We build optical measuring heads, sell some and hire out the rest. Each head needs a miniature piezoelectric actuator to shift a small mirror or lens quickly by a few hundredths of a millimetre. Hired heads come back knocked about and are refitted at the bench with tweezers and small screwdrivers, so the actuator must survive careless fingers as well as steady running.

One face is screwed to the head and the opposite face carries the optic. Voltage must push the optic away from the head, and the optic must rise level. Without power it must return by itself. The air is indoor and dry.

This is a premium component: consistency matters more than price. The maker is a small precision machine shop. It has no wire-erosion machine, and one skilled fitter does the bench work.

| Need | Target or limit |
|---|---|
| Stroke, 0 to 150 V | 52 µm nominal, to suit the heads' control range; no unit under 45 µm |
| Force against a stop at 150 V | at least 3.5 N |
| Time to full stroke with a 5 g optic | 2 ms at most |
| Load on the moving face, one at a time, 0 to 40 °C | 5 N push, 2 N pull or 1 N across |
| Pinch between the faces in handling | 20 N |
| Life | 100 million strokes |
| Size, leads alongside included | 18 long × 4.5 wide × 6 mm between and over the faces |
| Mass with leads | 1.5 g at most |
| Mounting | central M1.6 thread in each face; our screws are 2.5 mm long, through a flat 1 mm plate wider than the actuator |
| Supply | our amplifier, -20 to 150 V, with an adjustable current limit |
| Leads | both leave at one end and reach terminals 60 mm beyond it |
| Volume | 300 a year |

---

**Fifty-two micrometres from a ten-millimetre stack**

The stroke and the box pull against each other. A bought multilayer stack of 1.1 × 1.1 × 10 mm grows 9.5 µm at 150 V and pushes 50 N when blocked. For 52 µm directly I would need 52 / 9.5 × 10 = 55 mm of it, and the box is 18 mm long and 6 mm high. So the stack lies down and something multiplies its stroke.

A single lever would do that, but its tip swings. With a 12 mm arm the optic would tilt 0.052 / 12 = 4.3 mrad on every stroke, and it has to rise level. I choose a symmetric ring: two end blocks pushed apart by the stack, four arms, and two centre pads that move crosswise. The arms slope inward, with their inner hinges nearer the stack, so spreading the ends drives the pads apart. That is the direction asked for.

Pins are out. The stack gives only a few micrometres, and 5 µm of play in a pin would swallow most of it. The hinges are therefore thin leaves in one piece with the arms, and they also bring the pads back when the stack discharges.

**Ratio and leaves**

The ratio is the distance between an arm's hinges over the height between them. I have about 4 mm of length. A height of 0.8 mm gives a ratio of 5, and even the free stack would then yield only 47.5 µm. A height of 0.3 mm gives 13, and 50 / 13 = 3.8 N before any losses, which is too close to the 3.5 N needed. I draw 0.5 mm. The preload swings the arms to 0.46 mm, an ideal ratio of 8.7, and I count on 8 after stretch in the leaves.

The stack's stiffness is 50 / 0.0095 = 5263 N/mm and I estimate the preloaded frame at 2400 N/mm. The stack then moves 9.5 × 5263 / 7663 = 6.5 µm and the pads 8 × 6.5 = 52 µm. Ideal arms would pass on 50 / 8.7 = 5.7 N; with stretch and bending I expect 4.4 N.

The eight leaves are 0.15 mm thick and the full 3 mm wide. At 0.2 mm they would be 2.4 times as stiff in bending and take too much of the stroke. The arms are 1 mm thick or more over their backs, so nearly all the bending stays in the leaves. Preload and stroke together move each pad 0.071 mm, which turns a leaf 0.018 rad. Over about 0.6 mm of bending length that is 200,000 × 0.15 × 0.018 / (2 × 0.6) = 450 MPa, and about 490 MPa with the pull added. Annealed stainless would yield. Hardened 420 has a yield point well over 1,200 MPa. Of the bending, only 450 × 0.026 / 0.071 = 165 MPa comes and goes with the stroke, an amplitude of 82 MPa; the notch effect at the roots and the fatigue limit have still to be set against that. Titanium would save about 0.4 g, but it stretches 1.7 times as much and costs force. The mass limit allows steel.

**A window without wire erosion**

Wire erosion would be the usual way to cut this contour, and the shop has none. So the window is milled and broached while the outside is still a stiff block, and the outside is milled afterwards, located from the window. Every place has to suit a tool: 0.2 mm radii at the leaf roots in the window, 0.25 mm drilled roots beside the pads, and 0.6 mm at the foot of each bevel for a ball mill. The pads and the backs of the leaves keep grinding stock through hardening and are ground last. A leaf held within 0.01 mm should keep the stroke between 48 and 55 µm.

The pads are 3.8 × 3 mm and stand 0.6 mm proud of the arms, so a flat host plate touches nothing that moves differently. Each is 2.05 mm thick. A pad of 1.65 mm, tapped right through, would let a longer screw reach the stack. So the full thread is 1.65 mm deep, and only its 1.25 mm tapping hole goes on through the last 0.4 mm, where a longer screw jams. The buyer's screw enters 1.5 mm, which leaves about 0.8 mm to the stack's coat.

**Keeping the ceramic pressed**

Ceramic cracks in tension, so the frame must squeeze it at all times. I set 24 N, within 2 N. At the low limit that is 22 N. At -20 V it loses 2 N, and at 40 °C another 4.4 N, because the steel grows more than the ceramic. About 15.5 N is left. I estimate that ringing after a fast step takes up to 8.5 N and the stack's own warmth 1 N. A 10 N preload would fail there. The 2 N pull asks for more: with the thinnest leaves, at 55 µm, it takes 2 × 55 / 9.5 = 11.6 N, and steady running takes its 1 N beside it. A 20 N preload would leave only 11.5 N for those 12.6 N.

A set screw could apply the force, but 24 N is only 17 µm of interference, or 17 degrees of an M1.6 screw, and the 2 N tolerance is 1.4 degrees. Instead a hard stainless shim about 0.3 mm thick is bonded to each end of the stack. The fitter measures each frame's gap while it is spread with 24 N, then laps the shims until the stack and its shims have that length under the same 24 N. Scatter in glue, stack and leaves drops out. It is handwork on every unit, which I accept at 300 a year.

The shims are laser-cut from 301 spring strip; 600 a year do not justify a die. Each has a bevelled point that leads the way in, and the frame's seats have a ramp at the near edge. The point stops between two lugs at the far end of the seat, which centres the stack in width and height.

**Current and leads**

With 5 g on the pad, stiffness is about 4.4 / 0.052 = 85 N/mm, so it rings near 0.6 kHz. The amplifier is limited to 5 mA both ways: 0.05 µF × 150 V / 5 mA = 1.5 ms for a full stroke. A bare pad allows 15 mA and 0.5 ms. A stop must bleed the stack through 33 kΩ, 4.5 mA at most, never through a short.

The stack comes with inactive ceramic ends, a resin coat, and a 0.25 mm enamelled copper lead soldered to each side. The leads run out along the same end block, each bedded on an epoxy bead that holds it 0.075 mm off the steel. They are 80 mm long.

A dead amplifier may not bleed the stack, so a 1 MΩ chip resistor joins the two leads on the end face. It measures 3.1 × 1.6 × 0.55 mm and is rated for 200 V. Glass beads of 0.15 mm in its epoxy bed hold its caps off the earthed steel. Each lead is soldered to a cap as it passes, and a thin coat of epoxy covers the joints.

**Assembly and service**

1. Bond the resistor to the frame's end face. Bond the shims to the stack in a nest, cure and lap.
2. Pull the pads 0.25 mm apart against a stop. The gap opens 27 µm, leaving about 10 µm of play, with 870 MPa at most in the leaves.
3. Slide the stack in dry, far lead first, until both points meet their lugs. Release the frame.
4. Check that the pads have risen about 90 µm. The stack can still come out at this point.
5. Lay a fillet of soft polyurethane adhesive round each shim, outside the load's path, then tack the leads with epoxy.
6. Solder each lead to its cap of the resistor and coat the joints.

After that the unit is replaced whole.

**Check against the brief**

| Target | Verdict |
|---|---|
| 52 µm nominal, 45 µm least | 52 µm calculated, 48 µm with the thickest leaves, both with a stack of nominal stroke. With those leaves a stack more than 1 - 45 / 48 = 6% short would miss the 45 µm, so its tolerance must be agreed with the supplier or short ones sorted out; to be tested |
| 3.5 N at a stop | 4.4 N estimated; to be tested |
| 2 ms with 5 g | 1.5 ms at 5 mA, from the stack's nominal capacitance; to be tested |
| Level rise | symmetric, but unequal leaves would tilt it; to be tested |
| Return without power | the frame springs back only as the stack discharges, and a dead amplifier may not bleed it. The resistor across the leads does: 5 × 1 MΩ × 0.05 µF = 0.25 s; to be tested |
| 5 N push | presses the ceramic harder; to be tested |
| 2 N pull | takes 11.6 N at most and steady running 1 N, together 12.6 N of the last 15.5 N; to be tested |
| 1 N across | 7.5 MPa of bending estimated, against 15.5 / 1.21 = 12.8 MPa of preload; to be tested |
| 20 N pinch, 100 million strokes | to be tested |
| Size | met as drawn: about 16.8 over the resistor × about 3.8 over the leads × 5.8 + 0.09 + 0.05 = 5.94 mm at full stroke; the guard must keep within the box too |
| 1.5 g | met as drawn, about 1.3 g estimated, which leaves about 0.2 g for the guard |
| M1.6, 2.5 mm screws | met |
| Leads 60 mm beyond the end | met, about 70 mm |
| Supply | met, -20 to 150 V with the current limit set to 5 mA |
| 300 a year, premium cost | the fitter's hours and the price are not costed |

The 2 N pull is the thinnest margin, with 15.5 - 12.6 = 2.9 N to spare in steady running, and neither it nor the 1 N across may coincide with fast steps. Whether fast steps must bear these loads too is a question for the buyer. Two more things are left to the user: nothing stops overtravel, and a pad must be held by its flat sides while its screw is tightened, or the torque goes through the leaves. Careless fingers will do both, so the need to survive them is missed. A guard on the base pad, fitted last, must take the twist and stop overtravel; its clearances, and its stiffness in 0.75 mm a side, have to be worked out. The stop must clear the full stroke under the 2 N pull, so an unpowered pad can be pulled with 4.4 + 2 = 6.4 N before it holds. That takes 6.4 × 11 / 2 = 35 N off the ceramic, more than the preload, so the fillets round the shims are of a soft adhesive that lets the seats part. The resin coat, open where the leads are soldered, is the only barrier against damp, which is acceptable only in dry air.

The model that follows doesn't have the guard yet, and I won't release it until that is in.

design.py (build123d, millimetres) builds the pieces and their assembly, and ends with product, the parts list, where each made piece names the folder of its shop programs. Its other words: bodies: what moves as one, the first standing still; joins: how the copies of a body hold; joints: a tree, each at 0 in the pose drawn; couples: gears, screws, belts and cables; cables: drawn only; order: each copy with the way it comes from, and how far; show: about six seconds of the product at work; flexes: a piece that bends as the hinge; in_place: wound, tied or threaded where it sits; yearly: how many are made in a year; spec: the ratings, loads, sizes and flows of such a product; drives: what moves each axis; tools: tool points with their payload.

FILE: design.py
"""Miniature amplified piezo actuator, pushing type.

A multilayer stack lies preloaded in a one-piece steel frame. At 150 V it pushes the two end blocks
6.5 um apart. The four arms slope inward, so they swing outward on their eight leaf hinges and drive
the two tapped pads 52 um apart. X runs along the stack, Z along the output.

Ratings, in air from 0 to 40 C: 5 N of push on the pads, or 2 N of pull, or 1 N across. Within these the ceramic stays
pressed all over. The leaves bear a pinch of 20 N. A pad is held by its own flat sides while its screw is tightened.
A screw goes in 1.5 (M1.6 x 2.5 through a plate of 1); a longer one jams where the thread ends, short of the stack.
"""
import math

from build123d import *


# Frame. Lengths (X) and heights (Z) count from its middle; it is symmetric both ways.
LENGTH, WIDTH, HEIGHT = 16.0, 3.0, 5.8
END_X, END_Z = LENGTH / 2, 1.9                    # end block
PAD_X, PAD_Z, PAD_IN_Z = 1.9, HEIGHT / 2, 0.85    # centre block: half length, mounting face, inner face
ARM_Z = 2.3                                       # back of an arm, 0.6 clear of the host
ARM_BACK_X = (3.5, 5.4)
ARM_BELLY = ((2.9, 1.1), (5.3, 1.2))              # its face toward the stack
HINGE_T = 0.15                                    # all eight leaves, ground within 0.01 for a stroke of 48 to 55 um
NOTCH_X, NOTCH_Z = 2.8, 1.4                       # floor of the notch over an inner hinge
BEVEL_X = 6.05                                    # where an arm runs out into its outer hinge
SLOT_X, SLOT_TIP_X = 6.0, 7.1                     # slot under an outer hinge; its tip before rounding
NOSE = (6.3, 1.1)                                 # knee of the end block's nose
SEAT_X, SEAT_Z = 5.3, 0.6                         # the seat on that nose, and its half height
RAMP_L, RAMP_ANGLE = 0.4, 10                      # lead-in at each seat's near edge
LUG_H, LUG_Z = 0.25, 0.3                          # two lugs at each seat's far end: their height, half their gap
LAND_H = 0.05                                     # the floor between them stays so far above the ground seat
ROOT_R = 0.2
NOTCH_R = 0.25                                    # drilled root beside a centre block
BLEND_R = 0.6                                     # foot of each bevel, for a ball mill
THREAD_D, THREAD_PITCH, MOUTH_D = 1.6, 0.35, 1.7  # ISO 261 M1.6 in both pads
THREAD_L, TAP_D = 1.65, 1.25                      # full thread; only the tapping hole goes on through the pad

# Stack, as bought
STACK_L, STACK_W = 10.0, 1.1                      # overall, with its inactive ends
END_PLATE_T = 0.2                                 # inactive ceramic at both ends
ACTIVE_L = STACK_L - 2 * END_PLATE_T
ELECTRODE_W, ELECTRODE_T = 0.7, 0.02
COAT_T, BARE_L = 0.03, 3.2                        # amber coat, with a window in each side for soldering
SOLDER_L, SOLDER_H = 1.4, 0.35                    # the same on the far side
LEAD_D = 0.25
VOLTS, FREE_STROKE, BLOCKED_N = 150, 0.0095, 50   # the bare stack
LOW_VOLTS = -20                                   # the most that it bears against its poling
STACK_UF = 0.05
STACK_N_MM = BLOCKED_N / FREE_STROKE

# Strain relief: a bead of clear epoxy under each lead holds it off the end block's sharp edges
TACK_L, TACK_W, TACK_H = 1.2, 0.4, 0.2            # the lead's middle lies at this height
TACK_X, TACK_SLOPE = 7.2, 10
TACK_Z = {-1: 0.25, 1: 0.8}                       # on the near and the far side

# Bleed resistor: a 1206 chip across the leads, on the right end face. Glass beads in its bed keep its caps off the
# steel. Each lead passes close by a cap and is soldered to it; a thin coat of epoxy then covers the joints
BLEED_MOHM = 1                                    # drains the stack in 0.25 s
RESISTOR_L, RESISTOR_W, RESISTOR_T = 3.1, 1.6, 0.55
RESISTOR_Z, BED_T = 0.75, 0.15                    # its height suits both leads

# Preload. The stack with a shim bonded on each end is the motor. Each frame's gap is measured while it is spread
# with PRELOAD_N, and a cured motor is lapped to that length under the same force. So the force is what is set:
# the bond films and the scatter of stack, gap and leaves all go in the lapping. The seats bear dry.
# The frame is drawn relaxed; the preload lifts its pads a further 0.09 apart
PRELOAD_N = 24                                    # within 2; 48% of the blocked force
RELAXED_N_MM = 2000                               # the relaxed frame's spring along X; 1750 to 2400 as the leaves fall
OVERSIZE = round(PRELOAD_N / RELAXED_N_MM + PRELOAD_N / STACK_N_MM, 3)   # 0.017: the free motor over the relaxed gap
BOND_T = 0.005                                    # epoxy between stack and shim
SHIM_X = STACK_L / 2 + BOND_T
SHIM_T = SEAT_X + OVERSIZE / 2 - SHIM_X           # about 0.3, as lapped
POINT_L, POINT_BEVEL = 0.4, 20                    # a shim's square point leads the way in, bevelled on the seat's side
LUG_Y = STACK_W - LUG_Z                           # where its flanks meet the lugs, the stack is centred in Y and Z

# Gearing: an arm's two hinges lie 4 apart, and 0.46 offset under the preload
RATIO = 8                                         # after stretch in the leaves
FRAME_N_MM = 2400                                 # the frame's spring along X, stiffer under the preload
STACK_STROKE = round(FREE_STROKE * STACK_N_MM / (STACK_N_MM + FRAME_N_MM), 4)
OUTPUT_STROKE = RATIO * STACK_STROKE              # 0.052 between the pads, with 490 MPa in the leaves
OUTPUT_N = 4.4                                    # blocked
PUSH_N, PAYLOAD_KG = 5, 0.005

# Speed. On its base pad it rings at 1.8 kHz along Z (0.6 kHz with the payload), and rocks at 1.2 kHz.
# The least preload is 15.5 N: at its low limit, at -20 V (2 N less) and at 40 C (0.22 N less a degree).
# A newton of pull on the pad takes 5.5 N of that. At the amplifier's current limit the ringing after any step
# takes 8.5 N at most, and the stack's own warmth in steady running 1 N.
LIMIT_MA = 5                                      # with the payload; three times that with a bare pad
RISE_S = STACK_UF * VOLTS / LIMIT_MA / 1000       # a full stroke: 1.5 ms with the payload, 0.5 ms bare

# One quarter of the frame's outside and of its window, from the middle outward: x, z, corner radius
OUTSIDE = [(PAD_X, PAD_Z, 0), (PAD_X, NOTCH_Z, NOTCH_R), (NOTCH_X, NOTCH_Z, BLEND_R), (ARM_BACK_X[0], ARM_Z, 0),
           (ARM_BACK_X[1], ARM_Z, 0), (BEVEL_X, END_Z, BLEND_R), (END_X, END_Z, 0)]
WINDOW = [(PAD_X, PAD_IN_Z, 0), (PAD_X, NOTCH_Z - HINGE_T, ROOT_R), (NOTCH_X, NOTCH_Z - HINGE_T, ROOT_R),
          (*ARM_BELLY[0], 0), (*ARM_BELLY[1], 0), (SLOT_X, END_Z - HINGE_T, ROOT_R),
          (SLOT_TIP_X, END_Z - HINGE_T, ROOT_R), (*NOSE, 0), (SEAT_X, SEAT_Z, 0)]

# A shim's tip, its thickness there, and the outline, anticlockwise
POINT_X, POINT_T = STACK_W / 2 + POINT_L, SHIM_T - POINT_L * math.tan(math.radians(POINT_BEVEL))
SHIM_SIDE = [(POINT_X, STACK_W / 2 - POINT_L), (STACK_W / 2, STACK_W / 2), (-STACK_W / 2, STACK_W / 2)]
SHIM_OUTLINE = SHIM_SIDE + [(x, -y) for x, y in reversed(SHIM_SIDE)]

ALONG_X = (Align.MIN, Align.CENTER, Align.CENTER)


def all_round(quarter):
    """A quarter's corners mirrored into a closed outline, clockwise."""
    half = quarter + [(x, -z, r) for x, z, r in reversed(quarter)]
    return half + [(-x, z, r) for x, z, r in reversed(half)]


def profile(quarter):
    """The face inside that outline, with its corners rounded."""
    corners = all_round(quarter)
    with BuildSketch() as sketch:
        Polygon(*[(x, z) for x, z, _ in reversed(corners)], align=None)
        for x, z, radius in corners:
            if radius:
                fillet(sketch.vertices().sort_by_distance((x, z, 0))[0], radius)
    return sketch.sketch


def make_frame():
    """Two end blocks, two centre blocks, four arms and eight leaf hinges in one piece."""
    outside, window = profile(OUTSIDE), profile(WINDOW)
    ramp_x, near = SEAT_X + RAMP_L * math.tan(math.radians(RAMP_ANGLE)), -WIDTH / 2
    with BuildPart() as frame:
        with BuildSketch(Plane.XZ):
            add(outside)
            add(window, mode=Mode.SUBTRACT)
        extrude(amount=WIDTH / 2, both=True)
        with BuildSketch(Plane.XZ.offset(-WIDTH / 2)):   # the lugs and the floor between them
            Rectangle(2 * SEAT_X, 2 * SEAT_Z)
            Rectangle(2 * (SEAT_X - LUG_H), 2 * SEAT_Z, mode=Mode.SUBTRACT)
            Rectangle(2 * (SEAT_X - LAND_H), 2 * LUG_Z, mode=Mode.SUBTRACT)
        extrude(amount=WIDTH / 2 - LUG_Y)
        with BuildSketch():   # the lead-in
            Polygon((-ramp_x, near), (ramp_x, near), (SEAT_X, near + RAMP_L), (-SEAT_X, near + RAMP_L), align=None)
        extrude(amount=PAD_IN_Z, both=True, mode=Mode.SUBTRACT)
        with Locations(Plane.XY.offset(PAD_Z), Plane.YX.offset(PAD_Z)):
            CounterSinkHole(THREAD_D / 2, MOUTH_D / 2, depth=THREAD_L, counter_sink_angle=90)
            Hole(TAP_D / 2, depth=PAD_Z)
    return frame.part


def make_shim():
    """Sets the preload, shields the ceramic on its way in and centres it. Its underside is bonded; X is the way in."""
    with BuildPart() as shim:
        with BuildSketch():
            Polygon(*SHIM_OUTLINE, align=None)
        extrude(amount=SHIM_T)
        with BuildSketch(Plane.XZ):
            Polygon((STACK_W / 2, SHIM_T), (POINT_X, POINT_T), (POINT_X, SHIM_T), align=None)
        extrude(amount=STACK_W, both=True, mode=Mode.SUBTRACT)
    return shim.part


def make_piezo_stack():
    """The active PZT layers."""
    with BuildPart() as stack:
        Box(ACTIVE_L, STACK_W, STACK_W)
    return stack.part


def make_stack_end():
    """Inactive ceramic that insulates the stack from the frame."""
    with BuildPart() as end:
        Box(END_PLATE_T, STACK_W, STACK_W, align=ALONG_X)
    return end.part


def make_side_electrode():
    """Joins every second layer along one side."""
    with BuildPart() as electrode:
        Box(ACTIVE_L, ELECTRODE_T, ELECTRODE_W)
    return electrode.part


def make_stack_coat():
    """Insulating resin over the stack and its electrodes. It is unbroken on the faces toward the two screws"""
    with BuildPart() as coat:
        with BuildSketch(Plane.YZ):
            RectangleRounded(STACK_W + 2 * (ELECTRODE_T + COAT_T), STACK_W + 2 * COAT_T, COAT_T)
            Rectangle(STACK_W, STACK_W, mode=Mode.SUBTRACT)
        extrude(amount=STACK_L / 2, both=True)
        Box(ACTIVE_L, STACK_W + 2 * ELECTRODE_T, ELECTRODE_W, mode=Mode.SUBTRACT)
        with Locations((0, STACK_W, 0), (0, -STACK_W, 0)):
            Box(BARE_L, STACK_W, 2 * STACK_W, mode=Mode.SUBTRACT)
    return coat.part


def make_solder_dome():
    """Holds a lead on its electrode; it stands on the XZ plane, toward -Y."""
    with BuildPart() as dome:
        with BuildSketch(Plane.XZ):
            Ellipse(SOLDER_L / 2, SOLDER_H)
            split(bisect_by=Plane.XZ, keep=Keep.BOTTOM)
        revolve(axis=Axis.X, revolution_arc=180)
    return dome.part


def make_lead_tack():
    """A bead of epoxy with the lead bedded in its top."""
    with BuildPart() as tack:
        with BuildSketch():
            SlotOverall(TACK_L, TACK_W)
        extrude(amount=TACK_H)
        with BuildSketch(Plane.YZ):
            with Locations((0, TACK_H)):
                Circle(LEAD_D / 2)
        extrude(amount=TACK_L, both=True, mode=Mode.SUBTRACT)
    return tack.part


def make_resistor_bed():
    """Epoxy with glass beads that set its thickness."""
    with BuildPart() as bed:
        Box(BED_T, RESISTOR_L - 0.3, RESISTOR_W - 0.2, align=ALONG_X)
    return bed.part


def make_bleed_resistor():
    """Discharges the stack when the amplifier is dead."""
    with BuildPart() as resistor:
        Box(RESISTOR_T, RESISTOR_L, RESISTOR_W, align=ALONG_X)
    return resistor.part


def tack_plane(side):
    """On the near (-1) or far (1) side of the right end block, with X along the lead."""
    slope = math.radians(TACK_SLOPE)
    return Plane((TACK_X, side * WIDTH / 2, PAD_Z + TACK_Z[side]), x_dir=(math.cos(slope), 0, math.sin(slope)), z_dir=(0, side, 0))


MIDDLE = Location((0, 0, PAD_Z))
TURNED = MIDDLE * Rot(0, 0, 180)
ELECTRODE_Y = STACK_W / 2 + ELECTRODE_T           # its outer face

if __name__ == "__main__":
    frame, shim, stack, end = make_frame(), make_shim(), make_piezo_stack(), make_stack_end()
    electrode, coat, dome, tack = make_side_electrode(), make_stack_coat(), make_solder_dome(), make_lead_tack()
    bed, resistor = make_resistor_bed(), make_bleed_resistor()
    assembly = Compound(children=[
        MIDDLE * frame,  # Frame-1
        MIDDLE * stack,  # Piezo stack-1
        *[side * Pos(ACTIVE_L / 2, 0, 0) * end for side in (TURNED, MIDDLE)],  # Stack end
        *[side * Pos(0, ELECTRODE_T / 2 - ELECTRODE_Y, 0) * electrode for side in (MIDDLE, TURNED)],  # Side electrode
        MIDDLE * coat,  # Stack coat-1
        *[side * Pos(0, -ELECTRODE_Y, 0) * dome for side in (MIDDLE, TURNED)],  # Solder dome
        *[Plane((s * SHIM_X, 0, PAD_Z), x_dir=(0, 1, 0), z_dir=(s, 0, 0)).location * shim for s in (-1, 1)],  # Shim
        *[tack_plane(side).location * tack for side in (-1, 1)],  # Lead tack
        MIDDLE * Pos(END_X, 0, RESISTOR_Z) * bed,  # Resistor bed-1
        MIDDLE * Pos(END_X + BED_T, 0, RESISTOR_Z) * resistor,  # Bleed resistor-1
    ])

STACK = (f"multilayer piezo stack actuator {STACK_W:g} x {STACK_W:g} x {STACK_L:g}, {VOLTS} V, {STACK_UF:g} uF, "
         f"{FREE_STROKE * 1000:g} um, {BLOCKED_N} N, coated, with soldered leads")
STACK_PARTS = ["Piezo stack-1", "Stack coat-1", *(f"{part}-{n}" for part in ("Stack end", "Side electrode", "Solder dome") for n in (1, 2))]


def reach(stroke):
    """From the lowest voltage to the highest; it is drawn at 0 V."""
    return [round(stroke * LOW_VOLTS / VOLTS, 4), stroke]


def lead(side):
    """From the solder dome out of the window in a slack bow, over its tack, past the resistor, and on to meet the other lead."""
    tack = tack_plane(side)
    on_stack = [([0.2, side * (ELECTRODE_Y + LEAD_D / 2), PAD_Z], [1, 0, 0]),
                ([2.5, side * 0.95, PAD_Z], [1, side * 0.2, 0])]
    on_frame = [([SEAT_X, side * (WIDTH / 2 + LEAD_D), PAD_Z + TACK_Z[side] - 0.3], [1, side * 0.1, 0.1]),
                *((list(tack.from_local_coords((along, 0, TACK_H))), list(tack.x_dir)) for along in (-TACK_L / 2, TACK_L / 2 + 1)),
                ([13.3, side * LEAD_D * 0.6, 4.7], [1, 0, 0.1]),
                ([17.8, side * 2, 4.7], [1, side * 0.5, -0.1])]   # to the amplifier; sold 80 long with tinned ends
    return {"d": LEAD_D, "finish": "copper", "through": [["stack", *p] for p in on_stack] + [["frame", *p] for p in on_frame]}


product = {
    "name": "Miniature amplified piezo actuator",
    "yearly": 300,   # a catalogue actuator for instruments, made in small batches
    "pieces": {
        "Frame": {"folder": "frame", "material": "stainless steel 420", "finish": "stainless steel",
                  "threads": [{"male": False, "d": THREAD_D, "pitch": THREAD_PITCH, "from": [0, 0, s * PAD_Z], "to": [0, 0, s * (PAD_Z - THREAD_L)]} for s in (1, -1)]},
        "Shim": {"folder": "shim", "material": "stainless spring steel 301", "finish": "stainless steel"},
        "Piezo stack": {"bought": STACK, "material": "PZT ceramic", "finish": "#2e2f2b plastic", "grams": 0.091},
        "Stack end": {"bought": STACK, "material": "PZT ceramic", "finish": "#a9ad8c plastic", "grams": 0.002},
        "Side electrode": {"bought": STACK, "material": "silver", "finish": "#45453f plastic", "grams": 0.001},
        "Stack coat": {"bought": STACK, "material": "epoxy", "finish": "#c98a2e plastic", "grams": 0.002},
        "Solder dome": {"bought": STACK, "material": "tin", "finish": "chrome", "grams": 0.001},
        "Lead tack": {"bought": "two-part epoxy resin, clear", "material": "epoxy resin", "finish": "clear", "grams": 0.0001},
        "Resistor bed": {"bought": f"two-part epoxy resin, clear, with {BED_T:g} mm glass beads", "material": "epoxy resin", "finish": "clear", "grams": 0.0007},
        "Bleed resistor": {"bought": f"chip resistor 1206, {BLEED_MOHM} Mohm, 200 V", "material": "alumina ceramic", "finish": "#2e2f2b plastic", "grams": 0.01},
    },
    "bodies": {"stack": ["Piezo stack-1"], "stack end": ["Stack end-2", "Shim-2"], "frame": ["Frame-1", "Lead tack-1", "Lead tack-2", "Resistor bed-1", "Bleed resistor-1"]},
    # the frame's spring clamps the motor; a fillet of soft polyurethane round each shim's edge, outside the load's path,
    # keeps it from walking, and lets the seats part when a pad is pulled too hard
    "joins": [["Shim-1", "Stack end-1", "glue"], ["Shim-2", "Stack end-2", "glue"],
              ["Shim-1", "Frame-1", "glue"], ["Shim-2", "Frame-1", "glue"],
              ["Lead tack-1", "Frame-1", "glue"], ["Lead tack-2", "Frame-1", "glue"],
              ["Resistor bed-1", "Frame-1", "glue"], ["Bleed resistor-1", "Resistor bed-1", "glue"]],
    # The one working axis: the output pad rises level from the base pad, by -7 to +52 um. Both pads are of the one
    # piece that flexes, so the frame goes whole with its output pad, and the stack is the link that stands still.
    # In use the host's screw holds the base pad still, and the stack rises by half the stroke
    "joints": [{"name": "output", "type": "slide", "on": "stack", "moves": "frame", "at": [0, 0, PAD_Z],
                "axis": [0, 0, 1], "range": reach(OUTPUT_STROKE), "flexes": "Frame-1"},
               # the stack grows over its whole length
               {"name": "stack", "type": "slide", "on": "stack", "moves": "stack end", "at": [STACK_L / 2, 0, PAD_Z],
                "axis": [1, 0, 0], "range": reach(STACK_STROKE), "flexes": "Frame-1"}],
    # the gearing is the ring of four arms and eight leaves
    "couples": [{"follows": "stack", "drive": "output", "ratio": 1 / RATIO, "between": ["Shim-2", "Frame-1"]}],
    # at the output pad: rated at half stroke, peak when blocked, and the speed with the payload
    "drives": [{"joint": "output", "by": ["Piezo stack-1", "Stack end-2"], "rated": OUTPUT_N / 2, "peak": OUTPUT_N, "speed": OUTPUT_STROKE / RISE_S}],
    "tools": [{"on": "Frame-1", "at": [0, 0, HEIGHT], "payload_kg": PAYLOAD_KG}],
    # One rail: -20 to 150 V from the user's amplifier, which limits it both ways to LIMIT_MA, 5 mA. The near lead (+) and
    # the far lead (-) are enamelled copper, good for 0.5 A, each soldered to one side electrode. There is no sensor, brake
    # or board. The amplifier's stop circuit cuts the rail and bleeds the stack through 33 kohm (4.5 mA at most), never
    # by a short; the frame springs back. It is insulated from both leads, and earthed by the host's screw in the base pad.
    # If the amplifier is dead, the bleed resistor across the leads discharges the stack.
    "cables": [lead(-1), lead(1)],
    "order": [
        {"put": ["Frame-1"]},
        {"put": ["Resistor bed-1"], "in_place": "poured"},
        {"put": ["Bleed resistor-1"], "from": [1, 0, 0], "travel": 2},
        # in a nest that centres each shim's point on the stack; cured under a clamp, then measured and lapped
        {"group": "motor", "steps": [
            {"put": STACK_PARTS},
            {"put": ["Shim-1"], "from": [-1, 0, 0], "travel": 2},
            {"put": ["Shim-2"], "from": [1, 0, 0], "travel": 2}]},
        # A fixture draws the pads 0.25 apart, to a stop: the gap opens by 0.027, with 870 MPa in the leaves at most.
        # The motor then has 0.01 of play; bevels and ramps take in 0.2 of error at each end, and the points 0.15 in Z.
        # It goes in dry, far lead first, until both points meet their lugs, and the frame is let go. The pads' rise shows
        {"put": ["@motor"], "from": [0, -1, 0], "travel": 4},
        {"put": ["Lead tack-1", "Lead tack-2"], "in_place": "poured"}],
    "show": [{"move": {"output": round(OUTPUT_STROKE * volts / VOLTS, 4)}, "seconds": seconds}
             for volts, seconds in ((VOLTS, 1.5), (LOW_VOLTS, 1.5), (VOLTS / 2, 0.6), (VOLTS, 0.6), (0, 0.6), (VOLTS, 0.6), (0, 0.6))],
    "spec": {"size": [LENGTH + BED_T + RESISTOR_T, WIDTH + 2 * TACK_H, HEIGHT],   # over the resistor and the lead tacks
             "grams": 1.3,
             "volts": VOLTS, "mates": [["Frame-1", "M1.6"]],
             "loads": [{"on": "Frame-1", "newtons": PUSH_N, "way": [0, 0, -1], "at": [0, 0, HEIGHT]}]},
}
